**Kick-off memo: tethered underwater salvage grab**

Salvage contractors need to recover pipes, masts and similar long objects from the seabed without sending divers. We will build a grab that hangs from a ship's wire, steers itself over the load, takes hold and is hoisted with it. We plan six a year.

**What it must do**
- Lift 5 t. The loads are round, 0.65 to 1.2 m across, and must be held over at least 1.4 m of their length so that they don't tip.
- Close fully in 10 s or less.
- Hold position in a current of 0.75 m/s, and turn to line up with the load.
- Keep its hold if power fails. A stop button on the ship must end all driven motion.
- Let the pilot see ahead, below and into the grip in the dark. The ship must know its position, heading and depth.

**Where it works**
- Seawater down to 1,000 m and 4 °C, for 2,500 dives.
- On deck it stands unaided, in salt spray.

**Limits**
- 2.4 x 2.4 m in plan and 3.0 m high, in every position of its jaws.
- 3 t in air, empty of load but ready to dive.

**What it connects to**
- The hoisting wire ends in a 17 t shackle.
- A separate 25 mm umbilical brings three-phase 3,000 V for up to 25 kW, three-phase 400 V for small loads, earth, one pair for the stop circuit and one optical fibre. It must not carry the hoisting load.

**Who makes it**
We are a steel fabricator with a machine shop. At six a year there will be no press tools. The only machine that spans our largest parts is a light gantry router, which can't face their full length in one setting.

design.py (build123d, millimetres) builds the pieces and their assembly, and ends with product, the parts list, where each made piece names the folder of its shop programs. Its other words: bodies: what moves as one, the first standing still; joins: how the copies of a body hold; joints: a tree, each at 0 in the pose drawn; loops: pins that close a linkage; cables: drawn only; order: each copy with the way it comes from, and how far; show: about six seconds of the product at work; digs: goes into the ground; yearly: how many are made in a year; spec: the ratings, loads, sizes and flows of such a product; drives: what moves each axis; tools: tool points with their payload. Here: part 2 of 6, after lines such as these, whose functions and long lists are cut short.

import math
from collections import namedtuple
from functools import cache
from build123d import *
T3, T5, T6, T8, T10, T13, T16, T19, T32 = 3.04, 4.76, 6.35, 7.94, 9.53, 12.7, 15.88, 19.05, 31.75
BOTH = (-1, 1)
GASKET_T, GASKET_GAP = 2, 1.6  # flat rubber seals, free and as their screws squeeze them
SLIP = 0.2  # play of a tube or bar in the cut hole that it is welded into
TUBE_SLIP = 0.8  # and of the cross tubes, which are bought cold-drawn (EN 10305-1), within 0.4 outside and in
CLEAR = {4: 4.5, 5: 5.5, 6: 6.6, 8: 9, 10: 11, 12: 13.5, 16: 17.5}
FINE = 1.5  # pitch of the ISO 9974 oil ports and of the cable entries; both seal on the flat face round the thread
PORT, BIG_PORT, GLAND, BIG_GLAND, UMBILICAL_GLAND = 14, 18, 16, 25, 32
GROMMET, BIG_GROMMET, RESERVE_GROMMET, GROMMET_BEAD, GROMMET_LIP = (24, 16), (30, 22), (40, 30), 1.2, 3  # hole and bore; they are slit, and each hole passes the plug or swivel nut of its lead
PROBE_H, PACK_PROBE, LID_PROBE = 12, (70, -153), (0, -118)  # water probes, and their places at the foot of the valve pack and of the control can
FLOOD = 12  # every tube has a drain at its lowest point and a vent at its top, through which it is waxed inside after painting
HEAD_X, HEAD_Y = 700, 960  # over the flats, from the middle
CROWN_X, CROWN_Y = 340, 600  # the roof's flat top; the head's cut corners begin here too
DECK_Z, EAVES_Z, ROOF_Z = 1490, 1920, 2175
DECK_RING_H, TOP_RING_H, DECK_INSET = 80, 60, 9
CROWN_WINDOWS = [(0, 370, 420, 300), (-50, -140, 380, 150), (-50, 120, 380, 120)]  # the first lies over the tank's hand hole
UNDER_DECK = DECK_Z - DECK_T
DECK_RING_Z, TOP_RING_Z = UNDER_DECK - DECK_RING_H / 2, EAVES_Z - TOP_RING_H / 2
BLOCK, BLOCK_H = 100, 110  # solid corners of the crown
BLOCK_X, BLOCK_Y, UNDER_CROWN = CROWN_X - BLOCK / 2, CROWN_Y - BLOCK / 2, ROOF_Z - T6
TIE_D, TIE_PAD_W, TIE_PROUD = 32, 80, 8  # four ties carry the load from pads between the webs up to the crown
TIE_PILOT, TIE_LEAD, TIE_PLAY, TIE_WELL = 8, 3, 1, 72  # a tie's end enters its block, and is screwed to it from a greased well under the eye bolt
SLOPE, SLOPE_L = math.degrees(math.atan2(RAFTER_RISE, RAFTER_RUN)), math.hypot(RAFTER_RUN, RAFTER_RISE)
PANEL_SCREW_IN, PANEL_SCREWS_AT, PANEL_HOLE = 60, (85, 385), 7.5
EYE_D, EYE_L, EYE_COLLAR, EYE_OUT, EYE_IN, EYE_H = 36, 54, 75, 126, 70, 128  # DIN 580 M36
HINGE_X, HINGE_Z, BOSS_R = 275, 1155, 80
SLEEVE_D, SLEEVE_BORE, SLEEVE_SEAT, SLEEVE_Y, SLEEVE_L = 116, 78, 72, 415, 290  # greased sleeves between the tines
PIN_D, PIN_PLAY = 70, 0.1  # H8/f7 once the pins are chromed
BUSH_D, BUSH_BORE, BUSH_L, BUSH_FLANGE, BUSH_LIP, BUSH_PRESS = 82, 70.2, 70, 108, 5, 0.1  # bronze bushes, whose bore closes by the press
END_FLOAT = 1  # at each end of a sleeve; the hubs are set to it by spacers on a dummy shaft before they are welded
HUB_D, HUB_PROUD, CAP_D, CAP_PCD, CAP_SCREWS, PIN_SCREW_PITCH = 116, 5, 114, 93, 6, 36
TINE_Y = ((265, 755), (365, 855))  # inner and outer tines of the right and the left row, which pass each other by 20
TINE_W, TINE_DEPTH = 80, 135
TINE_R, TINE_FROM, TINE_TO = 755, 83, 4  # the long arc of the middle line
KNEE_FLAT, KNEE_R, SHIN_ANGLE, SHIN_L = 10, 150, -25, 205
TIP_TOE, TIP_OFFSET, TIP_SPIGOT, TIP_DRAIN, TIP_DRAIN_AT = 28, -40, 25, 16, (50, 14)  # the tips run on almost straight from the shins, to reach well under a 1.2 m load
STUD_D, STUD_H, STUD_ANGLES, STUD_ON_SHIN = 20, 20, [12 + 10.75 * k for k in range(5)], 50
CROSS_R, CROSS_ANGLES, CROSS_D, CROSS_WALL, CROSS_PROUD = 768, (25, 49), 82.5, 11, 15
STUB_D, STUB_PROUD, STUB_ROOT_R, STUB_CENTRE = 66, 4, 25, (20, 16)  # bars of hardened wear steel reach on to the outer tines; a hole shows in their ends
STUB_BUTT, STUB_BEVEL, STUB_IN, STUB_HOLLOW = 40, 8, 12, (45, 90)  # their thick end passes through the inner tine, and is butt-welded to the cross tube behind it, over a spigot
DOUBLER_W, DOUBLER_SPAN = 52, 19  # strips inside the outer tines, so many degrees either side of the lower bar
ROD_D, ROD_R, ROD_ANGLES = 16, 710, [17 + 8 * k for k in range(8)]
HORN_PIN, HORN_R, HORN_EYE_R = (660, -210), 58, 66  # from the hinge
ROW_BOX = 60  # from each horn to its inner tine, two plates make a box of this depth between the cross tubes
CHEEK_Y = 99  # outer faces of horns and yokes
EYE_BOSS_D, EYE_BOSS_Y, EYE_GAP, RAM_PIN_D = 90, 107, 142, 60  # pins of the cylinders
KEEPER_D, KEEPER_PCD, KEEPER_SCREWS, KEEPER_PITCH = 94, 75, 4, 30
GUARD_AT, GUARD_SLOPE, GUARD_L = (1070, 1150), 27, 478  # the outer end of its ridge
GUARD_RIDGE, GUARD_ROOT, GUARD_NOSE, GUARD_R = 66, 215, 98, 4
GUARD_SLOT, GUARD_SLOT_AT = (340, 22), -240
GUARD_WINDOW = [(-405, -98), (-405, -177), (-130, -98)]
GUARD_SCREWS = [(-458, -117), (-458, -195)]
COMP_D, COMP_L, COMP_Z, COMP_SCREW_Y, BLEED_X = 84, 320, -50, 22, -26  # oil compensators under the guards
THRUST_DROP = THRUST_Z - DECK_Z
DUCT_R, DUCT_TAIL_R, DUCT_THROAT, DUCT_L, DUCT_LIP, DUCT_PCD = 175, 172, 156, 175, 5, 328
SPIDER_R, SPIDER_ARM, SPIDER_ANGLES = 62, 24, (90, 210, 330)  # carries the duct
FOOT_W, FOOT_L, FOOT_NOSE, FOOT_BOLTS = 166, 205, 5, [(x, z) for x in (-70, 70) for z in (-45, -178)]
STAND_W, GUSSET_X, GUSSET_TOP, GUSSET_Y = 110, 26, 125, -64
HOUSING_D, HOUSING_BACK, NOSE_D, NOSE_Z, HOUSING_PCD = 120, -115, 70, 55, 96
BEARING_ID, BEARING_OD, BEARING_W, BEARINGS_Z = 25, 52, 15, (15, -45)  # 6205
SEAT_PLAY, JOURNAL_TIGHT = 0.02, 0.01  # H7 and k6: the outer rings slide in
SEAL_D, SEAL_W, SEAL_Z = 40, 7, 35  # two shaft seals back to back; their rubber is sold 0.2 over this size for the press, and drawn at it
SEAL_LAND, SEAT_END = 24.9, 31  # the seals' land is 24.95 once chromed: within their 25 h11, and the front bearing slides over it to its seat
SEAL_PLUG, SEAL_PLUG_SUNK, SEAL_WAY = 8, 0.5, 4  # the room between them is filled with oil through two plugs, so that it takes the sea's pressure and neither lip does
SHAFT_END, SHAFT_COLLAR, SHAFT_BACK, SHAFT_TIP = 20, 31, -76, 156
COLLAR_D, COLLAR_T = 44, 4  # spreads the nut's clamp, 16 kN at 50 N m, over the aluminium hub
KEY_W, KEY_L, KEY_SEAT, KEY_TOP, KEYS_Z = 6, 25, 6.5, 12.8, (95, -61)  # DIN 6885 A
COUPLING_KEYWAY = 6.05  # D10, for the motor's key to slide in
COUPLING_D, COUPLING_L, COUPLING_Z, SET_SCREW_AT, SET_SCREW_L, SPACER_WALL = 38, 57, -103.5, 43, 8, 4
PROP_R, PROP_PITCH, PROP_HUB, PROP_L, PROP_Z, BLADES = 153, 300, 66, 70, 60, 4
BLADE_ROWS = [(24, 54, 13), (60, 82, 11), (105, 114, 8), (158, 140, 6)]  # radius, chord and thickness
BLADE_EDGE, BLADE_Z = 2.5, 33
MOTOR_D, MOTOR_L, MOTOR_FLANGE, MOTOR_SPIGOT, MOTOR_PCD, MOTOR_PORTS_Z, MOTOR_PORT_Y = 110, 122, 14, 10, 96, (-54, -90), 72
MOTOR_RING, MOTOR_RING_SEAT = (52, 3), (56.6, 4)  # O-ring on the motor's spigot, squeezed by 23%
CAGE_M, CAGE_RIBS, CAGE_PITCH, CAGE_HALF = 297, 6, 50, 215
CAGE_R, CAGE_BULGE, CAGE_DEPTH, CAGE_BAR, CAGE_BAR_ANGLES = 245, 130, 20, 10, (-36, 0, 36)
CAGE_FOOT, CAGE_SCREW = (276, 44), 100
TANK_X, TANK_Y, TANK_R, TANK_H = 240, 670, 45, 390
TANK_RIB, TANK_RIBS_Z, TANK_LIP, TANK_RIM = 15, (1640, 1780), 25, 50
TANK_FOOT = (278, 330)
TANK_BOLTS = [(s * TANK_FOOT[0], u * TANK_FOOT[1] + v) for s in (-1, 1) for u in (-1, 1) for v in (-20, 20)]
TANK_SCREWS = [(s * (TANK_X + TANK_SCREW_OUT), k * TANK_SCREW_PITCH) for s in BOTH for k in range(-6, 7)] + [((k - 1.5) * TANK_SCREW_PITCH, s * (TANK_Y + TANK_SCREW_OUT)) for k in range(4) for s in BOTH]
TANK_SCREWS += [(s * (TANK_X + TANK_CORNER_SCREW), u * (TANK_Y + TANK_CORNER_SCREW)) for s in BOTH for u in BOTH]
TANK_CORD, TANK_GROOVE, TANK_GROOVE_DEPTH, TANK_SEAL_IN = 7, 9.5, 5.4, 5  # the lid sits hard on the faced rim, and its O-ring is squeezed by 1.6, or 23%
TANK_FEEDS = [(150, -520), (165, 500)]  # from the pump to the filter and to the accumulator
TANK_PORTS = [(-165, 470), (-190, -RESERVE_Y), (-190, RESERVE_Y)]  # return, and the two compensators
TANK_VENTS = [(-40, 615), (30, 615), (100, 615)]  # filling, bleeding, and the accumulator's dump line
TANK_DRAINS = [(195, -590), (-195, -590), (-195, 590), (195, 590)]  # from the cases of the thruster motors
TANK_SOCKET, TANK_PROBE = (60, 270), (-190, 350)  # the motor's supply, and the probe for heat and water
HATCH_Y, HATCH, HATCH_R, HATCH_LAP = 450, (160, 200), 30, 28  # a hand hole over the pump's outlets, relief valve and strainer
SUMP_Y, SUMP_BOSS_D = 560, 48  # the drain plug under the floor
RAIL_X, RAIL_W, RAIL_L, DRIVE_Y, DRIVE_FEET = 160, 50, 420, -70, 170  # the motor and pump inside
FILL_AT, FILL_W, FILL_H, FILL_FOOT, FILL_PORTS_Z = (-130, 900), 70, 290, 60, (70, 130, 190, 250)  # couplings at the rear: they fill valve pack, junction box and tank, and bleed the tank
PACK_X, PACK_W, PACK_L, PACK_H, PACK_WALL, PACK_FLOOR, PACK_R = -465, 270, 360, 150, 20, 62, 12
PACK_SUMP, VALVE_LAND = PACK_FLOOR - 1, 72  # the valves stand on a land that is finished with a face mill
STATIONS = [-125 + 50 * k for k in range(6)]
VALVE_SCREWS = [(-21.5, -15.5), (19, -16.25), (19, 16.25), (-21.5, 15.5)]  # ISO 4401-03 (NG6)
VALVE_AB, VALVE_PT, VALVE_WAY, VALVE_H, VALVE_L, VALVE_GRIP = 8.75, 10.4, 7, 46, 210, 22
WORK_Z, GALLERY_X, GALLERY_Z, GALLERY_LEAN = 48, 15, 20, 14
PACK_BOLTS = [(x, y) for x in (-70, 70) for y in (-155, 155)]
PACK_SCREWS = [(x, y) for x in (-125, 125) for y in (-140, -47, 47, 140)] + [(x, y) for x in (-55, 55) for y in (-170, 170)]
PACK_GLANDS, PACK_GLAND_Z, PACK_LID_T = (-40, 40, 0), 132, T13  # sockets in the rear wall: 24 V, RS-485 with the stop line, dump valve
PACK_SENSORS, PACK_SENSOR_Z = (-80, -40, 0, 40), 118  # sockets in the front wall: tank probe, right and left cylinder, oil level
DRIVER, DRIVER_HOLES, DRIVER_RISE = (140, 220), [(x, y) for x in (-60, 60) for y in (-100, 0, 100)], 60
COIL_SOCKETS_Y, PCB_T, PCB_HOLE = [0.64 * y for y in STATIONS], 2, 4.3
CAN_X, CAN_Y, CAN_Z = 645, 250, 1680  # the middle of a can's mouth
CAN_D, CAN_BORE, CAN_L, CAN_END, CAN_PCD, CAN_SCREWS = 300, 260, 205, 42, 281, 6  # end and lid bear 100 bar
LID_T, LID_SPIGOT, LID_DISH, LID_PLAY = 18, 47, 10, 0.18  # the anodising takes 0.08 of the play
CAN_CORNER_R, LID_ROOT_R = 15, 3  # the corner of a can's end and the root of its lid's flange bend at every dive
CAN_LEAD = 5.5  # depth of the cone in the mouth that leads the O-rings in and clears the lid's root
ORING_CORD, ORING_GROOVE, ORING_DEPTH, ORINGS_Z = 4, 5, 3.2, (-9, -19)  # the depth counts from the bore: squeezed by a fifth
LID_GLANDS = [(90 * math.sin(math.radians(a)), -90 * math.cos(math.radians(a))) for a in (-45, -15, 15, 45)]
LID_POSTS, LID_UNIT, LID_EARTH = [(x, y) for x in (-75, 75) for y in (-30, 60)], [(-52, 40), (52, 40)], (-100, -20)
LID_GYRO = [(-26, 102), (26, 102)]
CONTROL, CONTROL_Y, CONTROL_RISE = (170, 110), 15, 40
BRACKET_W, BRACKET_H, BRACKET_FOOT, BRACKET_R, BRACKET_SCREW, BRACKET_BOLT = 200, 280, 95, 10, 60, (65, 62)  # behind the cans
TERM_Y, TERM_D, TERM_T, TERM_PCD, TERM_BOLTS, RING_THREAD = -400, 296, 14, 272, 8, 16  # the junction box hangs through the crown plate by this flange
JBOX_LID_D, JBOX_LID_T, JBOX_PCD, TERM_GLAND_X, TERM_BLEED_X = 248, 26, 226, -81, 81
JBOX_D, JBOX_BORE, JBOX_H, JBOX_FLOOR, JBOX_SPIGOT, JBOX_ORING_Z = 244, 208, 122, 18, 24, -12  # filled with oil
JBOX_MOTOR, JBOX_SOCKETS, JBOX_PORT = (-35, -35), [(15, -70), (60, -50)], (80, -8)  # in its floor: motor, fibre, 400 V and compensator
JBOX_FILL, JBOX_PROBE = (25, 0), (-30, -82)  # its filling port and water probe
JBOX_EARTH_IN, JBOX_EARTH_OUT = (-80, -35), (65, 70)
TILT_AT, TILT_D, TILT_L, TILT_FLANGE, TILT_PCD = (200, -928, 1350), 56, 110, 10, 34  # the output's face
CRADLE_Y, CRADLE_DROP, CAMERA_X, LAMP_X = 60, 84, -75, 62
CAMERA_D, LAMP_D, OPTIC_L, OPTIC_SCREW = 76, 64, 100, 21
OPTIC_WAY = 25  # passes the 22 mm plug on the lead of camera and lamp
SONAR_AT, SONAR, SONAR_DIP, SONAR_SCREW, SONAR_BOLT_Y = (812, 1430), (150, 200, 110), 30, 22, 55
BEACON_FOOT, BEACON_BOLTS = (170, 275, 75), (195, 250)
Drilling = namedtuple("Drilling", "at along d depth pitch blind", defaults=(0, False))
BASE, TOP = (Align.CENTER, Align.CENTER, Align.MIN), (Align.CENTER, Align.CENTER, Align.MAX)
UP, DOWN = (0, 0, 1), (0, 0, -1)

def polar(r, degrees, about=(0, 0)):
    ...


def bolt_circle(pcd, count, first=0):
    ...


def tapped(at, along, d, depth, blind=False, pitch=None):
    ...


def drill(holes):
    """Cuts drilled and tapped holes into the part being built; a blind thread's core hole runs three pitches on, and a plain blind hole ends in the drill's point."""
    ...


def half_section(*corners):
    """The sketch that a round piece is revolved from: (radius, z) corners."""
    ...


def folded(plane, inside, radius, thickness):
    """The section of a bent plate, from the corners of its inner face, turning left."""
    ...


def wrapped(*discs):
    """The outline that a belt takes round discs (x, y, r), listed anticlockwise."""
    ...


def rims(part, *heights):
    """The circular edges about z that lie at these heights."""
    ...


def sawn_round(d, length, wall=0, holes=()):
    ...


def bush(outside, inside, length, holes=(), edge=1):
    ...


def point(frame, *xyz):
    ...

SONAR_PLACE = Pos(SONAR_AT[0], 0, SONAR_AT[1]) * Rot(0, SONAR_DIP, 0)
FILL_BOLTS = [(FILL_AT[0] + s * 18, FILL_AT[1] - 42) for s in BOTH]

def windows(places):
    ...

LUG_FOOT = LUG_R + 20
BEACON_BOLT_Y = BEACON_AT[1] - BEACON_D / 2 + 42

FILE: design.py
TERM_SCREWS = bolt_circle(TERM_PCD, TERM_BOLTS, 180 / TERM_BOLTS)
CROWN_HOLES = [tapped((x, BEACON_BOLT_Y, T6), DOWN, 6, T6) for x in BEACON_BOLTS] + [tapped((x, TERM_Y + y, T6), DOWN, 8, T6) for x, y in TERM_SCREWS]
BEACON_WAY = (215, 90)


def make_crown_plate():
    with BuildPart() as plate:
        with BuildSketch():
            RectangleRounded(2 * CROWN_X - 6, 2 * CROWN_Y - 6, 5)
            Rectangle(2 * LUG_FOOT + 2, T32 + 2, mode=Mode.SUBTRACT)
            with GridLocations(2 * BLOCK_X, 2 * BLOCK_Y, 2, 2):
                Circle(EYE_D / 2 + 1.5, mode=Mode.SUBTRACT)
            windows(CROWN_WINDOWS)
            for at, d in (((0, TERM_Y), JBOX_D + 1), (BEACON_WAY, GROMMET[0])):
                with Locations(at):
                    Circle(d / 2, mode=Mode.SUBTRACT)
        extrude(amount=T6)
        drill(CROWN_HOLES)
    return plate.part


TIE_FOOT = UNDER_DECK - T19 - TIE_PROUD
TIE_L = UNDER_CROWN - BLOCK_H + TIE_PILOT - TIE_FOOT
TIE_HOLES = [tapped((0, 0, TIE_L / 2), DOWN, 16, 36, blind=True)]


def make_load_tie():
    return sawn_round(TIE_D, TIE_L, holes=TIE_HOLES)


def panel_screws(half):
    return [(s * (half - PANEL_SCREW_IN), y) for s in BOTH for y in PANEL_SCREWS_AT]


def roof_panel(half):
    with BuildPart() as panel:
        with BuildSketch():
            with Locations((0, SLOPE_L / 2)):
                RectangleRounded(2 * half, SLOPE_L, 3)
            with Locations(*panel_screws(half)):
                Circle(PANEL_HOLE / 2, mode=Mode.SUBTRACT)
        extrude(amount=T3)
    return panel.part


def make_end_panel():
    return roof_panel(CROWN_X)


def make_side_panel():
    return roof_panel(CROWN_Y)


# ---------------------------------------------------------------- tines, drawn about their hinge
ARC_AT = polar(-TINE_R, TINE_FROM)
KNEE_AT = polar(KNEE_FLAT, TINE_TO - 90, polar(TINE_R - KNEE_R, TINE_TO, ARC_AT))
CROSS_AT = [polar(CROSS_R, a, ARC_AT) for a in CROSS_ANGLES]
CROSS_SEATS = [(x, z + (TUBE_SLIP - SLIP) / 2) for x, z in CROSS_AT]  # a tube lies on the floor of its hole
RODS_AT = [polar(ROD_R, a, ARC_AT) for a in ROD_ANGLES]
TINE_INSIDE = TINE_W - 2 * T8


def on_shin(out, along):
    return polar(along, SHIN_ANGLE - 90, polar(KNEE_R + out, SHIN_ANGLE, KNEE_AT))


def tine_band(inner, outer):
    """The strip between two lines that run beside the tine's middle line."""
    with BuildSketch() as band:
        with BuildLine():
            ends = []
            for out in (inner, outer):
                back = CenterArc(ARC_AT, TINE_R + out, TINE_FROM, TINE_TO - TINE_FROM)
                knee = CenterArc(KNEE_AT, KNEE_R + out, TINE_TO, SHIN_ANGLE - TINE_TO)
                Line(back @ 1, knee @ 0)
                shin = Line(knee @ 1, on_shin(out, SHIN_L))
                ends.append((back @ 0, shin @ 1))
            for a, b in zip(*ends):
                Line(a, b)
        make_face()
    return band.sketch


def tine_side(tube, rods):
    band = tine_band(-TINE_DEPTH / 2, TINE_DEPTH / 2)
    with BuildPart() as side:
        with BuildSketch() as outline:
            add(band)
            Circle(BOSS_R)
            fillet([v for v in outline.vertices() if v.X > 10 and abs(math.hypot(v.X, v.Y) - BOSS_R) < 1e-4 and abs(v.Y) > 10], 150)
            Circle((HUB_D + SLIP) / 2, mode=Mode.SUBTRACT)
            with Locations(*CROSS_SEATS):
                Circle((tube + TUBE_SLIP) / 2, mode=Mode.SUBTRACT)
            if rods:
                with Locations(*RODS_AT):
                    Circle(ROD_D / 2 + SLIP, mode=Mode.SUBTRACT)
        extrude(amount=T8)
    return side.part


def make_inner_tine_side():
    return tine_side(CROSS_D, True)


def make_outer_tine_side():
    return tine_side(STUB_D, False)


def make_tine_back():
    with BuildPart() as strip:
        extrude(tine_band(TINE_DEPTH / 2 - T8, TINE_DEPTH / 2), TINE_INSIDE, dir=UP)
    return strip.part


def make_tine_belly():
    with BuildPart() as strip:
        extrude(tine_band(-TINE_DEPTH / 2, T8 - TINE_DEPTH / 2), TINE_INSIDE, dir=UP)
    return strip.part


def doubler(radius):
    with BuildPart() as strip:
        with BuildSketch(Plane.XZ):
            with Locations((radius, 0)):
                Rectangle(T5, DOUBLER_W, align=(Align.MIN, Align.CENTER))
        revolve(revolution_arc=2 * DOUBLER_SPAN)
    return strip.part


DOUBLER_RADII = (TINE_R + TINE_DEPTH / 2 - T8 - T5, TINE_R - TINE_DEPTH / 2 + T8)


def make_back_doubler():
    return doubler(DOUBLER_RADII[0])


def make_belly_doubler():
    return doubler(DOUBLER_RADII[1])


TIP = Pos(*on_shin(0, SHIN_L)) * Rot(0, 0, SHIN_ANGLE - 90)  # x runs on along the shin, y outward
TIP_L = round((HINGE_Z + on_shin(TIP_OFFSET, SHIN_L)[1]) / math.cos(math.radians(SHIN_ANGLE)), 2)  # down to the floor
TIP_OUTLINE = [(0, -TINE_DEPTH / 2), *[polar(s * TIP_TOE / 2, 90 - SHIN_ANGLE, (TIP_L, TIP_OFFSET)) for s in BOTH], (0, TINE_DEPTH / 2)]
TIP_PLUG = (TINE_DEPTH - 2 * T8 - 1, TINE_INSIDE - 1)
TIP_HOLES = [Drilling((*TIP_DRAIN_AT, TINE_W / 2), DOWN, TIP_DRAIN, TINE_W), Drilling((-TIP_SPIGOT, TIP_DRAIN_AT[1], 0), (1, 0, 0), 10, TIP_SPIGOT + TIP_DRAIN_AT[0])]


def make_tine_tip():
    with BuildPart() as tip:
        with BuildSketch():
            Polygon(*TIP_OUTLINE, align=None)
        extrude(amount=TINE_W / 2, both=True)
        Box(TIP_SPIGOT, *TIP_PLUG, align=(Align.MAX, Align.CENTER, Align.CENTER))
        drill(TIP_HOLES)  # the hollow tine drains through its tip
    return tip.part


def make_grip_stud():
    with BuildPart() as stud:
        Cylinder(STUD_D / 2, STUD_H, align=BASE)
        chamfer(rims(stud, STUD_H), 4)
    return stud.part


HUB_Y = (SLEEVE_Y - BUSH_LIP - END_FLOAT, SLEEVE_Y + SLEEVE_L + BUSH_LIP + END_FLOAT)
SHORT_HUB, LONG_HUB = (outer + TINE_W / 2 + HUB_PROUD - HUB_Y[1] for _, outer in TINE_Y)
PIN_L = SHORT_HUB + LONG_HUB + HUB_Y[1] - HUB_Y[0]
PIN_HOLES = [tapped((s * PIN_SCREW_PITCH / 2, 0, 0), DOWN, 10, 20, blind=True) for s in BOTH]


def hub_holes(length):
    return [tapped((x, y, length), DOWN, 8, 18, blind=True) for x, y in bolt_circle(CAP_PCD, CAP_SCREWS)]


def make_short_hub():
    return bush(HUB_D, PIN_D, SHORT_HUB, hub_holes(SHORT_HUB))


def make_long_hub():
    return bush(HUB_D, PIN_D, LONG_HUB, hub_holes(LONG_HUB))


def make_hinge_pin():
    with BuildPart() as pin:
        Cylinder((PIN_D - PIN_PLAY) / 2, PIN_L, align=TOP)
        chamfer(rims(pin, 0, -PIN_L), 2)
        drill(PIN_HOLES)
    return pin.part


def make_hinge_cap():
    """The lock plate that ties a pin to its row."""
    with BuildPart() as cap:
        with BuildSketch():
            Circle(CAP_D / 2)
            with PolarLocations(CAP_PCD / 2, CAP_SCREWS):
                Circle(CLEAR[8] / 2, mode=Mode.SUBTRACT)
            with PolarLocations(PIN_SCREW_PITCH / 2, 2):
                Circle(CLEAR[10] / 2, mode=Mode.SUBTRACT)
        extrude(amount=T6)
    return cap.part


CROSS_L = [2 * (inner - TINE_W / 2 - STUB_BUTT) for inner, _ in TINE_Y]
ROD_L = [2 * outer - TINE_W for _, outer in TINE_Y]
STUB_SEAT, STUB_L = STUB_BUTT + TINE_W + CROSS_PROUD, STUB_BUTT + TINE_W + TINE_Y[0][1] - TINE_Y[0][0] + STUB_PROUD
CROSS_HOLES = [Drilling((0, s * CROSS_D / 2, 0), (0, -s, 0), FLOOD, CROSS_WALL + 1) for s in BOTH]


def make_right_cross_tube():
    return sawn_round(CROSS_D, CROSS_L[0], CROSS_WALL, CROSS_HOLES)


def make_left_cross_tube():
    return sawn_round(CROSS_D, CROSS_L[1], CROSS_WALL, CROSS_HOLES)


def make_stub_bar():
    """One outer tine may take the whole stall of its row, which bends the lower bar with 15 kN m. No weld carries that: the bar runs through both tines, and its neck ends in a long radius."""
    spigot, seat, neck, (hollow, deep), (centre, sunk) = (CROSS_D - TUBE_SLIP) / 2 - CROSS_WALL, CROSS_D / 2, STUB_D / 2, STUB_HOLLOW, STUB_CENTRE
    root = STUB_SEAT + math.sqrt(STUB_ROOT_R ** 2 - (STUB_ROOT_R + neck - seat) ** 2)
    with BuildPart() as stub:
        with BuildSketch(Plane.XZ):
            with BuildLine():
                Polyline((neck, root), (neck, STUB_L), (centre / 2, STUB_L), (centre / 2, STUB_L - sunk), (0, STUB_L - sunk), (0, deep - STUB_IN), (hollow / 2, deep - STUB_IN), (hollow / 2, -STUB_IN),
                         (spigot, -STUB_IN), (spigot, 0), (seat - STUB_BEVEL, 0), (seat, STUB_BEVEL), (seat, STUB_SEAT))
                RadiusArc((seat, STUB_SEAT), (neck, root), STUB_ROOT_R)
            make_face()
        revolve()
        chamfer([max(rims(stub, z), key=lambda e: e.radius) for z in (-STUB_IN, STUB_L)], 1.5)
    return stub.part


def make_right_grille_rod():
    return sawn_round(ROD_D, ROD_L[0])


def make_left_grille_rod():
    return sawn_round(ROD_D, ROD_L[1])


BOX_MIDDLE, BOX_FACING = [(a + b) / 2 for a, b in zip(*CROSS_AT)], sum(CROSS_ANGLES) / 2
BOX_L = round(math.dist(*CROSS_AT) - 2 * math.sqrt((CROSS_D / 2) ** 2 - (ROW_BOX / 2 - T6) ** 2) - SLIP, 1)
BOX_W = [inner - TINE_W / 2 - CHEEK_Y for inner, _ in TINE_Y]


def make_horn():
    """Straddles both cross tubes; between them it ends flush with the inner box plate."""
    outline = wrapped((*CROSS_AT[0], HORN_R), (*HORN_PIN, HORN_EYE_R), (*CROSS_AT[1], HORN_R))
    with BuildPart() as horn:
        with BuildSketch():
            add(outline)
            with Locations(polar(-ROW_BOX / 2, BOX_FACING, BOX_MIDDLE)):
                Rectangle(HORN_R, CROSS_R, rotation=BOX_FACING, align=(Align.MAX, Align.CENTER), mode=Mode.SUBTRACT)
            with Locations(*CROSS_SEATS):
                Circle((CROSS_D + TUBE_SLIP) / 2, mode=Mode.SUBTRACT)
            with Locations(HORN_PIN):
                Circle((EYE_BOSS_D + SLIP) / 2, mode=Mode.SUBTRACT)
        extrude(amount=T19)
    return horn.part


def box_plate(width):
    with BuildPart() as plate:
        with BuildSketch():
            Rectangle(BOX_L, width)
            with GridLocations(BOX_L - 3 * FLOOD, 0, 2, 1):
                Circle(FLOOD / 2, mode=Mode.SUBTRACT)
        extrude(amount=T6)
    return plate.part


def make_right_box_plate():
    return box_plate(BOX_W[0])


def make_left_box_plate():
    return box_plate(BOX_W[1])


RAM_PIN_L = 2 * EYE_BOSS_Y
RAM_PIN_HOLES = [tapped((x, y, 0), DOWN, 10, 20, blind=True) for x, y in bolt_circle(KEEPER_PITCH, 2)]


def make_cylinder_pin():
    with BuildPart() as pin:
        Cylinder((RAM_PIN_D - PIN_PLAY) / 2, RAM_PIN_L, align=TOP)
        chamfer(rims(pin, -RAM_PIN_L, 0), 2)
        drill(RAM_PIN_HOLES)
    return pin.part


def make_pin_keeper():
    """Ties a pin to one of its two bosses, so that it neither turns nor walks, whatever the span of the fork."""
    with BuildPart() as keeper:
        with BuildSketch():
            Circle(KEEPER_D / 2)
            with PolarLocations(KEEPER_PCD / 2, KEEPER_SCREWS, 45):
                Circle(CLEAR[6] / 2, mode=Mode.SUBTRACT)
            with PolarLocations(KEEPER_PITCH / 2, 2):
                Circle(CLEAR[10] / 2, mode=Mode.SUBTRACT)
        extrude(amount=T6)
    return keeper.part


# ---------------------------------------------------------------- cylinder guards; x runs out along the ridge
GUARD_EAVES = -T3 - (CHEEK_Y - GUARD_RIDGE)
GUARD_INSIDE = [(CHEEK_Y, -GUARD_ROOT), (CHEEK_Y, GUARD_EAVES), (GUARD_RIDGE, -T3), (-GUARD_RIDGE, -T3), (-CHEEK_Y, GUARD_EAVES), (-CHEEK_Y, -GUARD_ROOT)]


def make_cylinder_guard():
    section = folded(Plane.YZ, GUARD_INSIDE, GUARD_R, T3)
    with BuildPart() as guard:
        extrude(section, GUARD_L, dir=(-1, 0, 0))
        with BuildSketch(Plane.XZ) as cuts:
            Polygon(*GUARD_WINDOW, align=None)
            fillet(cuts.vertices(), 5)
            Polygon((0, -GUARD_NOSE), (50 - GUARD_L, -GUARD_ROOT), (0, -GUARD_ROOT), align=None)
            with Locations(*GUARD_SCREWS):
                Circle(6, mode=Mode.ADD)
        extrude(amount=CHEEK_Y + T3, both=True, mode=Mode.SUBTRACT)
        for s in BOTH:  # the compensator's level is read through these slots
            with BuildSketch(Plane((GUARD_SLOT_AT, s * (CHEEK_Y + GUARD_RIDGE) / 2, (GUARD_EAVES - T3) / 2), x_dir=(1, 0, 0), z_dir=(0, s, 1))):
                RectangleRounded(*GUARD_SLOT, 5)
            extrude(amount=2 * T3, both=True, mode=Mode.SUBTRACT)
        with Locations((BLEED_X, 0, 0)):
            Cylinder(11, 2 * T3, mode=Mode.SUBTRACT)
    return guard.part


def make_guard_end():
    with BuildPart() as end:
        with BuildSketch() as outline:
            Polygon(*[(y, max(z, -GUARD_NOSE)) for y, z in GUARD_INSIDE], align=None)
            fillet(outline.vertices(), GUARD_R)
            with Locations(*[(s * COMP_SCREW_Y, COMP_Z) for s in BOTH]):
                Circle(CLEAR[8] / 2, mode=Mode.SUBTRACT)
        extrude(amount=T5)
    return end.part


# ---------------------------------------------------------------- thrusters
DUCT_HOLES = [tapped((*polar(DUCT_PCD / 2, a), 0), UP, 6, 15, blind=True) for a in SPIDER_ANGLES]


def make_duct():
    """A Kort nozzle with a bell mouth."""
    lip = (DUCT_R - DUCT_LIP, DUCT_L - DUCT_LIP)
    flare = polar(DUCT_LIP, 165, lip)
    bell = (flare[0] - DUCT_THROAT) / (1 - math.cos(math.radians(15)))
    throat = (DUCT_THROAT, flare[1] - bell * math.sin(math.radians(15)))
    with BuildPart() as duct:
        with BuildSketch(Plane.XZ):
            with BuildLine():
                Polyline(throat, (DUCT_THROAT, 0), (DUCT_TAIL_R, 0), (DUCT_R, DUCT_L / 2), (DUCT_R, lip[1]))
                CenterArc(lip, DUCT_LIP, 0, 165)
                RadiusArc(throat, flare, bell)
            make_face()
        revolve()
        drill(DUCT_HOLES)
    return duct.part


def housing_holes_in_sketch():
    Circle(NOSE_D / 2 + 0.25, mode=Mode.SUBTRACT)
    with PolarLocations(HOUSING_PCD / 2, 4, 45):
        Circle(CLEAR[8] / 2, mode=Mode.SUBTRACT)


def make_duct_spider():
    with BuildPart() as spider:
        with BuildSketch() as outline:
            Circle(SPIDER_R)
            with PolarLocations(DUCT_TAIL_R / 2, len(SPIDER_ANGLES), SPIDER_ANGLES[0]):
                RectangleRounded(DUCT_TAIL_R, SPIDER_ARM, 4)
            fillet([v for v in outline.vertices() if abs(math.hypot(v.X, v.Y) - SPIDER_R) < 1e-4 and abs(v.Y) > 1], 12)
            housing_holes_in_sketch()
            with PolarLocations(DUCT_PCD / 2, len(SPIDER_ANGLES), SPIDER_ANGLES[0]):
                Circle(CLEAR[6] / 2, mode=Mode.SUBTRACT)
        extrude(amount=T8)
    return spider.part


FOOT_TOP = T13 - THRUST_DROP


def make_pedestal_foot():
    with BuildPart() as foot:
        with BuildSketch():
            with Locations((0, FOOT_L / 2 - FOOT_NOSE)):
                RectangleRounded(FOOT_W, FOOT_L, 10)
            with Locations(*[(x, -z) for x, z in FOOT_BOLTS]):
                Circle(CLEAR[8] / 2, mode=Mode.SUBTRACT)
        extrude(amount=T13)
    return foot.part


def make_pedestal_stand():
    outline = wrapped((0, 0, SPIDER_R + 2), (-STAND_W / 2, FOOT_TOP, 0), (STAND_W / 2, FOOT_TOP, 0))
    with BuildPart() as stand:
        with BuildSketch():
            add(outline)
            housing_holes_in_sketch()
            with Locations((0, (FOOT_TOP - SPIDER_R) / 2)):
                SlotOverall(70, 28, rotation=90, mode=Mode.SUBTRACT)
        extrude(amount=T13)
    return stand.part


def make_pedestal_gusset():
    with BuildPart() as gusset:
        with BuildSketch():
            Polygon((T13, FOOT_TOP), (FOOT_L - FOOT_NOSE - 10, FOOT_TOP), (GUSSET_TOP, GUSSET_Y), (T13, GUSSET_Y), align=None)
        extrude(amount=T8)
    return gusset.part


MOTOR_SCREWS = bolt_circle(MOTOR_PCD, 2, 45)
HOUSING_HOLES = [tapped((x, y, -T13), DOWN, 8, 18, blind=True) for x, y in bolt_circle(HOUSING_PCD, 4, 45)] + [tapped((x, y, HOUSING_BACK), UP, 10, 20, blind=True) for x, y in MOTOR_SCREWS]
SEAL_ROOM_Z = (SEAL_Z + NOSE_Z) / 2
SEAL_PORTS = [((0, s * NOSE_D / 2, SEAL_ROOM_Z), (0, -s, 0)) for s in BOTH]
HOUSING_HOLES += [h for port in SEAL_PORTS for h in (Drilling(*port, SEAL_WAY, (NOSE_D - SEAL_D) / 2 + 1), tapped(*port, SEAL_PLUG, SEAL_PLUG + 2.5, blind=True, pitch=1))]


def make_bearing_housing():
    seat, nose, shoulder = (BEARING_OD + SEAT_PLAY) / 2, NOSE_D / 2, BEARINGS_Z[0] + BEARING_W
    groove, floor = MOTOR_RING_SEAT[0] / 2, HOUSING_BACK + MOTOR_RING_SEAT[1]
    with BuildPart() as housing:
        revolve(half_section((seat, floor + 0.5), (seat + 0.5, floor), (groove, floor), (groove, HOUSING_BACK), (HOUSING_D / 2, HOUSING_BACK), (HOUSING_D / 2, -T13), (nose, -T13),
                             (nose, NOSE_Z), (SEAL_D / 2, NOSE_Z), (SEAL_D / 2, SEAL_Z), (SEAL_D / 2 - 2, SEAL_Z), (SEAL_D / 2 - 2, shoulder + 2), (seat - 4, shoulder + 2), (seat - 4, shoulder), (seat, shoulder)))
        chamfer(rims(housing, HOUSING_BACK, NOSE_Z), 1)
        drill(HOUSING_HOLES)
    return housing.part


SHAFT_THREAD = (PROP_Z + PROP_L + 2, SHAFT_TIP)  # M16
SHAFT_RELIEF = (PROP_Z + PROP_L - 2, 4, 13)  # from, width, diameter


def propeller_shaft(stock):
    """With this much left on the bearing seats and the seals' land, for grinding."""
    end, seat, land, collar = SHAFT_END / 2 - 0.01, (BEARING_ID + JOURNAL_TIGHT) / 2 + stock, SEAL_LAND / 2 + stock, SHAFT_COLLAR / 2
    back, front, step, relief = BEARINGS_Z[1], BEARINGS_Z[0], PROP_Z - COLLAR_T, SHAFT_RELIEF[0]
    with BuildPart() as shaft:
        revolve(half_section((0, SHAFT_BACK), (end, SHAFT_BACK), (end, back - 1), (seat, back - 1), (seat, back + BEARING_W), (collar, back + BEARING_W), (collar, front), (seat, front),
                             (seat, SEAT_END), (land, SEAT_END + 1), (land, step), (end, step), (end, relief), (SHAFT_RELIEF[2] / 2, relief), (SHAFT_RELIEF[2] / 2, SHAFT_THREAD[0]), (8, SHAFT_THREAD[0]), (8, SHAFT_TIP), (0, SHAFT_TIP)))
        chamfer(rims(shaft, SHAFT_BACK, SHAFT_TIP), 1.2)
        chamfer([e for e in rims(shaft, back - 1, step) if e.radius > end + 1], 0.6 + stock)
        with BuildSketch(Plane.YZ.offset(KEY_SEAT)):
            with Locations(*[(0, z) for z in KEYS_Z]):
                SlotOverall(KEY_L, KEY_W, rotation=90)
        extrude(amount=KEY_W, mode=Mode.SUBTRACT)
    return shaft.part


def make_propeller_shaft():
    return propeller_shaft(0)


def make_thrust_collar():
    return bush(COLLAR_D, SHAFT_END, COLLAR_T, edge=0.5)


def keyed_bore(length, keyway=KEY_W):
    Cylinder(SHAFT_END / 2, length, align=BASE, mode=Mode.SUBTRACT)
    Box(KEY_TOP, keyway, length, align=(Align.MIN, Align.CENTER, Align.MIN), mode=Mode.SUBTRACT)


COUPLING_HOLES = [tapped((-COUPLING_D / 2, 0, SET_SCREW_AT), (1, 0, 0), 6, (COUPLING_D - SHAFT_END) / 2 + 1)]


def make_coupling():
    with BuildPart() as coupling:
        add(bush(COUPLING_D, SHAFT_END, COUPLING_L, COUPLING_HOLES))
        keyed_bore(COUPLING_L, COUPLING_KEYWAY)
    return coupling.part


SPACER_L, MID_SPACER_L = BEARINGS_Z[1] - HOUSING_BACK - MOTOR_SPIGOT - 0.2, BEARINGS_Z[0] - BEARINGS_Z[1] - BEARING_W - 0.1


def outer_spacer(length):
    return bush(BEARING_OD - 0.2, BEARING_OD - 2 * SPACER_WALL, length, edge=0.5)


def make_bearing_spacer():
    return outer_spacer(SPACER_L)


def make_middle_spacer():
    """Stands between the outer rings, so that both are pushed home by the rear one."""
    return outer_spacer(MID_SPACER_L)


def blade_angle(radius):
    return math.degrees(math.atan2(PROP_PITCH, 2 * math.pi * radius))


@cache
def propeller_blank():
    """Hub and Kaplan blades, as cast."""
    with BuildPart() as blade:
        for radius, chord, thickness in BLADE_ROWS:
            y, z = polar(chord, blade_angle(radius))
            with BuildSketch(Plane.YZ.offset(radius)):
                with BuildLine():
                    # The thickness is laid off along the shaft, so that the mould parts at the blade's edges.
                    faces = [Spline(*[(u * y, BLADE_Z + u * z + s * t * chord / y / 2) for u, t in ((-0.5, BLADE_EDGE), (0, thickness), (0.5, BLADE_EDGE))]) for s in BOTH]
                    for end in (0, 1):
                        Line(faces[0] @ end, faces[1] @ end)
                make_face()
        loft()
        Cylinder(PROP_R, PROP_L, align=BASE, rotation=(0, 0, 180), mode=Mode.INTERSECT)
    with BuildPart() as propeller:
        Cylinder(PROP_HUB / 2, PROP_L, align=BASE, rotation=(0, 0, 45))
        fillet(rims(propeller, PROP_L), 8)
        with PolarLocations(0, BLADES):
            add(blade.part)
    return propeller.part


def make_propeller():
    blank = propeller_blank()
    with BuildPart() as propeller:
        add(blank)
        keyed_bore(PROP_L)
    return propeller.part


# ---------------------------------------------------------------- cages; x points out of the head
CAGE_ARC_AT = (CAGE_BULGE - CAGE_R, 0)
CAGE_BARS_AT = [polar(CAGE_R, a, CAGE_ARC_AT) for a in CAGE_BAR_ANGLES]
CAGE_BAR_L = (CAGE_RIBS - 1) * CAGE_PITCH + T10


def make_cage_rib():
    with BuildPart() as rib:
        with BuildSketch():
            with Locations(CAGE_ARC_AT):
                Circle(CAGE_R + CAGE_DEPTH / 2)
                Circle(CAGE_R - CAGE_DEPTH / 2, mode=Mode.SUBTRACT)
            split(bisect_by=Plane.YZ.offset(T6))
            with Locations(*CAGE_BARS_AT):
                Circle((CAGE_BAR + SLIP) / 2, mode=Mode.SUBTRACT)
        extrude(amount=T10)
    return rib.part


def make_cage_bar():
    return sawn_round(CAGE_BAR, CAGE_BAR_L)


def make_cage_foot():
    with BuildPart() as foot:
        with BuildSketch():
            RectangleRounded(*CAGE_FOOT, 5)
            with GridLocations(2 * CAGE_SCREW, 0, 2, 1):
                Circle(CLEAR[6] / 2, mode=Mode.SUBTRACT)
        extrude(amount=T6)
    return foot.part


# ---------------------------------------------------------------- oil tank of the power unit
def tank_outline(grow, mode=Mode.ADD):
    RectangleRounded(2 * (TANK_X + grow), 2 * (TANK_Y + grow), TANK_R + grow, mode=mode)


def make_tank_floor():
    with BuildPart() as floor:
        with BuildSketch():
            tank_outline(10)
            with GridLocations(0, 2 * TANK_FOOT[1], 1, 2):
                RectangleRounded(2 * TANK_FOOT[0] + 36, 80, 12)
            with Locations(*TANK_BOLTS):
                Circle(CLEAR[8] / 2, mode=Mode.SUBTRACT)
            with Locations((0, SUMP_Y)):
                Circle(BIG_PORT / 2 + 2, mode=Mode.SUBTRACT)
        extrude(amount=T6)
    return floor.part


SUMP_HOLES = [tapped((0, 0, T16), DOWN, BIG_PORT, T16, pitch=FINE)]


def make_drain_boss():
    with BuildPart() as boss:
        Cylinder(SUMP_BOSS_D / 2, T16, align=BASE)
        drill(SUMP_HOLES)
    return boss.part


def make_tank_wall():
    x, y = TANK_X - T5, TANK_Y - T5
    with BuildPart() as wall:
        extrude(folded(Plane.XY, [(x, 0), (x, y), (-x, y), (-x, 0)], TANK_R - T5, T5), TANK_H, dir=UP)
    return wall.part


def make_tank_rib():
    with BuildPart() as rib:
        with BuildSketch():
            tank_outline(TANK_RIB)
            tank_outline(SLIP / 2, Mode.SUBTRACT)
        extrude(amount=T6)
    return rib.part


TANK_RIM_HOLES = [tapped((x, y, T13), DOWN, 8, T13) for x, y in TANK_SCREWS]


def tank_rim(thickness, holes=()):
    with BuildPart() as rim:
        with BuildSketch():
            tank_outline(TANK_LIP)
            tank_outline(TANK_LIP - TANK_RIM, Mode.SUBTRACT)
        extrude(amount=thickness)
        drill(holes)
    return rim.part


def make_tank_rim():
    return tank_rim(T13, TANK_RIM_HOLES)


HATCH_SCREWS = [(s * (HATCH[0] + HATCH_LAP) / 2, k * HATCH[1] / 2.5) for s in BOTH for k in (-1, 0, 1)] + [(k * HATCH[0] / 4, s * (HATCH[1] + HATCH_LAP) / 2) for s in BOTH for k in BOTH]
TANK_LID_HOLES = [tapped((x, y, T13), DOWN, BIG_PORT, T13, pitch=FINE) for x, y in TANK_FEEDS + TANK_PORTS + TANK_VENTS + TANK_DRAINS + [TANK_PROBE]]
TANK_LID_HOLES += [tapped((*TANK_SOCKET, T13), DOWN, BIG_GLAND, T13, pitch=FINE)] + [tapped((x, HATCH_Y + y, T13), DOWN, 6, T13) for x, y in HATCH_SCREWS]  # these screws are set with thread sealant


def tank_lid(grooved):
    with BuildPart() as lid:
        with BuildSketch():
            tank_outline(TANK_LIP)
            with Locations(*TANK_SCREWS):
                Circle(CLEAR[8] / 2, mode=Mode.SUBTRACT)
            with Locations((0, HATCH_Y)):
                RectangleRounded(*HATCH, HATCH_R, mode=Mode.SUBTRACT)
        extrude(amount=T13)
        if grooved:
            with BuildSketch():
                tank_outline(TANK_GROOVE / 2 - TANK_SEAL_IN)
                tank_outline(-TANK_GROOVE / 2 - TANK_SEAL_IN, Mode.SUBTRACT)
            extrude(amount=TANK_GROOVE_DEPTH, mode=Mode.SUBTRACT)
        drill(TANK_LID_HOLES)
    return lid.part


def make_tank_lid():
    return tank_lid(True)


def hatch_cover(thickness, window=False):
    with BuildPart() as cover:
        with BuildSketch():
            RectangleRounded(HATCH[0] + 2 * HATCH_LAP, HATCH[1] + 2 * HATCH_LAP, HATCH_R + HATCH_LAP)
            if window:
                RectangleRounded(*HATCH, HATCH_R, mode=Mode.SUBTRACT)
            with Locations(*HATCH_SCREWS):
                Circle(CLEAR[6] / 2, mode=Mode.SUBTRACT)
        extrude(amount=thickness)
    return cover.part


def make_hatch_gasket():
    return hatch_cover(GASKET_T, window=True)


def make_hatch_cover():
    return hatch_cover(T8)


RAIL_HOLES = [tapped((0, s * DRIVE_FEET, T19), DOWN, 12, T19) for s in BOTH]


def make_motor_rail():
    with BuildPart() as rail:
        with BuildSketch():
            RectangleRounded(RAIL_W, RAIL_L, 5)
        extrude(amount=T19)
        drill(RAIL_HOLES)
    return rail.part


def make_fill_panel():
    section = folded(Plane.YZ, [(-FILL_FOOT, T3), (0, T3), (0, FILL_H)], GUARD_R, T3)
    with BuildPart() as panel:
        extrude(section, FILL_W / 2, both=True)
        with BuildSketch(Plane.XZ):
            with Locations(*[(0, z) for z in FILL_PORTS_Z]):
                Circle(BIG_PORT / 2 + 0.25)
        extrude(amount=-T3, mode=Mode.SUBTRACT)
        with BuildSketch():
            with Locations(*[(x - FILL_AT[0], y - FILL_AT[1]) for x, y in FILL_BOLTS]):
                Circle(CLEAR[8] / 2)
        extrude(amount=T3, mode=Mode.SUBTRACT)
    return panel.part


# ---------------------------------------------------------------- valve pack
PACK_POCKET = (PACK_W - 2 * PACK_WALL, PACK_L - 2 * PACK_WALL)

PACK_RIM_HOLES = [tapped((x, y, PACK_H), DOWN, 6, 14, blind=True) for x, y in PACK_SCREWS]
PACK_FILL_X, PACK_FILL_Z = 85, PACK_FLOOR + 25


def pack_drillings():
    """Pressure and return galleries run under all six valves; each valve's A and B lead out through the long sides."""
    lean, holes = math.radians(GALLERY_LEAN), []
    for s in BOTH:
        for x in (-GALLERY_X, GALLERY_X):
            mouth = ((x, s * PACK_L / 2, GALLERY_Z), (0, -s, 0))
            holes += [Drilling(*mouth, BIG_PORT - FINE, PACK_L / 2 + 2), tapped(*mouth, BIG_PORT, 15, pitch=FINE)]
        for y in STATIONS:
            mouth = ((s * PACK_W / 2, y, WORK_Z), (-s, 0, 0))
            holes += [Drilling(*mouth, PORT - FINE, PACK_W / 2 - VALVE_AB, blind=True), tapped(*mouth, PORT, 13, pitch=FINE)]
            holes += [Drilling((s * VALVE_AB, y, PACK_FLOOR), DOWN, VALVE_WAY, PACK_FLOOR - WORK_Z)]
            holes += [Drilling((-s * math.sin(lean), y + s * VALVE_PT, PACK_FLOOR + math.cos(lean)), (s * math.sin(lean), 0, -math.cos(lean)), VALVE_WAY, PACK_FLOOR - GALLERY_Z + 2)]
    holes += [tapped((x, y + v, PACK_FLOOR), DOWN, 5, 10, blind=True) for y in STATIONS for x, v in VALVE_SCREWS]
    holes += [tapped((x, y, PACK_SUMP), DOWN, 4, 10, blind=True) for x, y in DRIVER_HOLES + [PACK_PROBE]]
    holes += [tapped((x, y, 0), UP, 10, 20, blind=True) for x, y in PACK_BOLTS]
    holes += [tapped((x, PACK_L / 2, PACK_GLAND_Z), (0, -1, 0), GLAND, PACK_WALL, pitch=FINE) for x in PACK_GLANDS]
    holes += [tapped((x, -PACK_L / 2, PACK_SENSOR_Z), (0, 1, 0), GLAND, PACK_WALL, pitch=FINE) for x in PACK_SENSORS]
    return holes + [tapped((PACK_FILL_X, s * PACK_L / 2, PACK_FILL_Z), (0, -s, 0), PORT, PACK_WALL, pitch=FINE) for s in BOTH]


def make_valve_box():
    with BuildPart() as box:
        Box(PACK_W, PACK_L, PACK_H, align=BASE)
        with BuildSketch(Plane.XY.offset(PACK_FLOOR)):
            RectangleRounded(*PACK_POCKET, PACK_R + 4)
        extrude(amount=PACK_H, mode=Mode.SUBTRACT)
        with BuildSketch(Plane.XY.offset(PACK_SUMP)):
            with GridLocations((PACK_POCKET[0] + VALVE_LAND) / 2, 0, 2, 1):
                RectangleRounded((PACK_POCKET[0] - VALVE_LAND) / 2, PACK_POCKET[1], PACK_R + 4)
        extrude(amount=PACK_FLOOR - PACK_SUMP, mode=Mode.SUBTRACT)
        drill(PACK_RIM_HOLES + pack_drillings())
    return box.part


PACK_BLEED = [tapped((0, 0, PACK_LID_T), DOWN, BIG_PORT, PACK_LID_T, pitch=FINE)]


def pack_cover(thickness, window=False, holes=()):
    with BuildPart() as cover:
        with BuildSketch():
            RectangleRounded(PACK_W, PACK_L, 4)
            if window:
                RectangleRounded(*PACK_POCKET, PACK_R + 4, mode=Mode.SUBTRACT)
            with Locations(*PACK_SCREWS):
                Circle(CLEAR[6] / 2, mode=Mode.SUBTRACT)
        extrude(amount=thickness)
        drill(holes)
    return cover.part


def make_valve_gasket():
    return pack_cover(GASKET_T, window=True)


def make_valve_cover():
    return pack_cover(PACK_LID_T, holes=PACK_BLEED)


def bare_board(size, holes):
    with BuildPart() as board:
        with BuildSketch():
            Rectangle(*size)
            with Locations(*holes):
                Circle(PCB_HOLE / 2, mode=Mode.SUBTRACT)
        extrude(amount=PCB_T)
    return board.part


CONTROL_HOLES = [(x, y - CONTROL_Y) for x, y in LID_POSTS]


def make_valve_driver_board():
    return bare_board(DRIVER, DRIVER_HOLES)


def make_control_board():
    return bare_board(CONTROL, CONTROL_HOLES)


# ---------------------------------------------------------------- pressure cans; z points out of the mouth
def port_through(at, d, thickness):
    """A core hole down through a thick wall, threaded as far as its fitting reaches."""
    return [Drilling(at, DOWN, d - FINE, thickness), tapped(at, DOWN, d, 16, pitch=FINE)]


CAN_MOUNT = [(x, y) for x in (-BRACKET_SCREW, BRACKET_SCREW) for y in (-BRACKET_SCREW, BRACKET_SCREW)]
CAN_HOLES = [tapped((x, y, 0), DOWN, 6, 15, blind=True) for x, y in bolt_circle(CAN_PCD, CAN_SCREWS)] + [tapped((x, y, -CAN_L), UP, 10, 15, blind=True) for x, y in CAN_MOUNT]


def make_pressure_can():
    with BuildPart() as can:
        revolve(half_section((0, -CAN_L), (CAN_D / 2, -CAN_L), (CAN_D / 2, 0), (CAN_BORE / 2 + LID_ROOT_R, 0), (CAN_BORE / 2, -CAN_LEAD), (CAN_BORE / 2, CAN_END - CAN_L), (0, CAN_END - CAN_L)))
        fillet(rims(can, CAN_END - CAN_L), CAN_CORNER_R)
        chamfer(rims(can, -CAN_L), 3)
        drill(CAN_HOLES)
    return can.part


LID_FACE = LID_T - LID_DISH
LID_HOLES = [Drilling((x, y, LID_T), DOWN, CLEAR[6], LID_T) for x, y in bolt_circle(CAN_PCD, CAN_SCREWS)] + [tapped((x, y, -LID_SPIGOT), UP, 4, 10, blind=True) for x, y in LID_POSTS + LID_UNIT + LID_GYRO + [LID_PROBE]]
LID_HOLES += [hole for d, places in ((GLAND, LID_GLANDS), (BIG_PORT, [(0, 0)])) for x, y in places for hole in port_through((x, y, LID_FACE), d, LID_FACE + LID_SPIGOT)]
LID_HOLES += [tapped((*LID_EARTH, -LID_SPIGOT), UP, 6, 11, blind=True)]
LID_HOLES += [tapped((x, y, LID_T), DOWN, 6, LID_T) for x, y in bolt_circle(CAN_PCD, 2, 90)]  # two of its screws jack the lid off here


def o_ring_groove(bore, z):
    root = bore / 2 - ORING_DEPTH
    return half_section(*[(r, z + s * ORING_GROOVE / 2) for r, s in ((root, -1), (bore / 2, -1), (bore / 2, 1), (root, 1))])


def make_can_lid():
    spigot = (CAN_BORE - LID_PLAY) / 2
    with BuildPart() as lid:
        revolve(half_section((0, -LID_SPIGOT), (spigot, -LID_SPIGOT), (spigot, 0), (CAN_D / 2, 0), (CAN_D / 2, LID_T), (CAN_BORE / 2, LID_T), (CAN_BORE / 2 - 2 * LID_DISH, LID_FACE), (0, LID_FACE)))
        chamfer([rims(lid, -LID_SPIGOT)[0], max(rims(lid, LID_T), key=lambda e: e.radius)], 1.5)
        fillet(min(rims(lid, 0), key=lambda e: e.radius), LID_ROOT_R)
        for z in ORINGS_Z:
            revolve(o_ring_groove(CAN_BORE, z), mode=Mode.SUBTRACT)
        drill(LID_HOLES)
    return lid.part


def make_can_bracket():
    """Its origin lies on the can's axis, on the face that the can is screwed to."""
    deck = DECK_Z - CAN_Z
    section = folded(Plane.YZ, [(deck + BRACKET_H, -T8), (deck + T8, -T8), (deck + T8, -BRACKET_FOOT)], BRACKET_R, T8)
    with BuildPart() as bracket:
        extrude(section, BRACKET_W / 2, both=True)
        with BuildSketch():
            with Locations(*CAN_MOUNT):
                Circle(CLEAR[10] / 2)
        extrude(amount=-T8, mode=Mode.SUBTRACT)
        with BuildSketch(Plane.XZ.offset(-deck)):
            with Locations(*[(s * BRACKET_BOLT[0], -BRACKET_BOLT[1]) for s in BOTH]):
                Circle(CLEAR[8] / 2)
        extrude(amount=-T8, mode=Mode.SUBTRACT)
    return bracket.part


# ---------------------------------------------------------------- umbilical termination and junction box
JBOX_SCREWS, TERMINAL_SCREWS = bolt_circle(JBOX_PCD, 6, 30), [(-62, 45), (62, 45)]
JBOX_HOLES = [Drilling((x, y, JBOX_H), DOWN, CLEAR[8], TERM_T) for x, y in TERM_SCREWS] + [tapped((x, y, JBOX_H), DOWN, 8, 22, blind=True) for x, y in JBOX_SCREWS]
JBOX_HOLES += [tapped((*at, 0), UP, d, JBOX_FLOOR, pitch=FINE) for at, d in ((JBOX_MOTOR, BIG_GLAND), *((at, GLAND) for at in JBOX_SOCKETS), (JBOX_PORT, BIG_PORT), (JBOX_FILL, BIG_PORT))]
JBOX_HOLES += [tapped((x, y, JBOX_FLOOR), DOWN, 4, 8, blind=True) for x, y in TERMINAL_SCREWS + [JBOX_PROBE]]
JBOX_HOLES += [tapped((*JBOX_EARTH_IN, JBOX_FLOOR), DOWN, 6, 10, blind=True), tapped((*JBOX_EARTH_OUT, 0), UP, 6, 10, blind=True)]
JBOX_LID_HOLES = [Drilling((x, y, JBOX_LID_T), DOWN, CLEAR[8], JBOX_LID_T) for x, y in JBOX_SCREWS] + [tapped((0, 0, JBOX_LID_T), DOWN, RING_THREAD, 34, blind=True)]
JBOX_LID_HOLES += [hole for x, d in ((TERM_GLAND_X, UMBILICAL_GLAND), (TERM_BLEED_X, BIG_PORT)) for hole in port_through((x, 0, JBOX_LID_T), d, JBOX_LID_T + JBOX_SPIGOT)]


def make_junction_box():
    """A pot that opens upward, so that the umbilical is joined from the top of the roof; all that leaves its floor is plugged."""
    wall, bore, neck = JBOX_D / 2, JBOX_BORE / 2, JBOX_H - TERM_T
    with BuildPart() as box:
        revolve(half_section((0, 0), (wall, 0), (wall, neck), (TERM_D / 2, neck), (TERM_D / 2, JBOX_H), (bore + 1, JBOX_H), (bore, JBOX_H - 3), (bore, JBOX_FLOOR), (0, JBOX_FLOOR)))
        chamfer([*rims(box, 0), max(rims(box, JBOX_H), key=lambda e: e.radius)], 2)
        drill(JBOX_HOLES)
    return box.part


def make_junction_lid():
    """Carries the umbilical's entry and its load ring."""
    spigot = (JBOX_BORE - LID_PLAY) / 2
    with BuildPart() as lid:
        revolve(half_section((0, -JBOX_SPIGOT), (spigot, -JBOX_SPIGOT), (spigot, 0), (JBOX_LID_D / 2, 0), (JBOX_LID_D / 2, JBOX_LID_T), (0, JBOX_LID_T)))
        chamfer(rims(lid, -JBOX_SPIGOT, JBOX_LID_T), 1.5)
        revolve(o_ring_groove(JBOX_BORE, JBOX_ORING_Z), mode=Mode.SUBTRACT)
        drill(JBOX_LID_HOLES)
    return lid.part


# ---------------------------------------------------------------- brackets of the sensors
TILT_SCREWS = bolt_circle(TILT_PCD, 3, 90)
OPTIC_SCREWS = [(x, s * OPTIC_SCREW) for x in (CAMERA_X, LAMP_X) for s in BOTH]


def make_cradle_arm():
    outline = wrapped((0, 0, TILT_D / 2), (CRADLE_Y - 45, -CRADLE_DROP - 30, 0), (CRADLE_Y, -CRADLE_DROP - 30, 0), (CRADLE_Y, 30 - CRADLE_DROP, 0))
    with BuildPart() as arm:
        with BuildSketch():
            add(outline)
            with Locations(*TILT_SCREWS):
                Circle(CLEAR[6] / 2, mode=Mode.SUBTRACT)
        extrude(amount=T5)
    return arm.part


def make_cradle_plate():
    with BuildPart() as plate:
        with BuildSketch():
            with Locations(((CAMERA_X + LAMP_X) / 2, 0)):
                SlotCenterToCenter(LAMP_X - CAMERA_X, CAMERA_D)
            with Locations(*OPTIC_SCREWS):
                Circle(CLEAR[5] / 2, mode=Mode.SUBTRACT)
            with Locations((CAMERA_X, 0), (LAMP_X, 0)):
                Circle(OPTIC_WAY / 2, mode=Mode.SUBTRACT)
        extrude(amount=T5)
    return plate.part


def make_sonar_bracket():
    """Its origin lies on the deck ring's face."""
    y, reach = SONAR[1] / 2, SONAR_AT[0] - HEAD_X + 40
    section = folded(Plane.XY, [(reach, y), (T5, y), (T5, -y), (reach, -y)], 6, T5)
    with BuildPart() as bracket:
        extrude(section, DECK_RING_H / 2, both=True)
        with BuildSketch(Plane.XZ):
            with Locations(*[(x - HEAD_X, z - DECK_RING_Z) for x, _, z in (point(SONAR_PLACE, s * SONAR_SCREW, 0, 0) for s in BOTH)]):
                Circle(CLEAR[8] / 2)
        extrude(amount=y + T5, both=True, mode=Mode.SUBTRACT)
        with BuildSketch(Plane.YZ):
            with GridLocations(2 * SONAR_BOLT_Y, 0, 2, 1):
                Circle(CLEAR[6] / 2)
        extrude(amount=T5, mode=Mode.SUBTRACT)
    return bracket.part
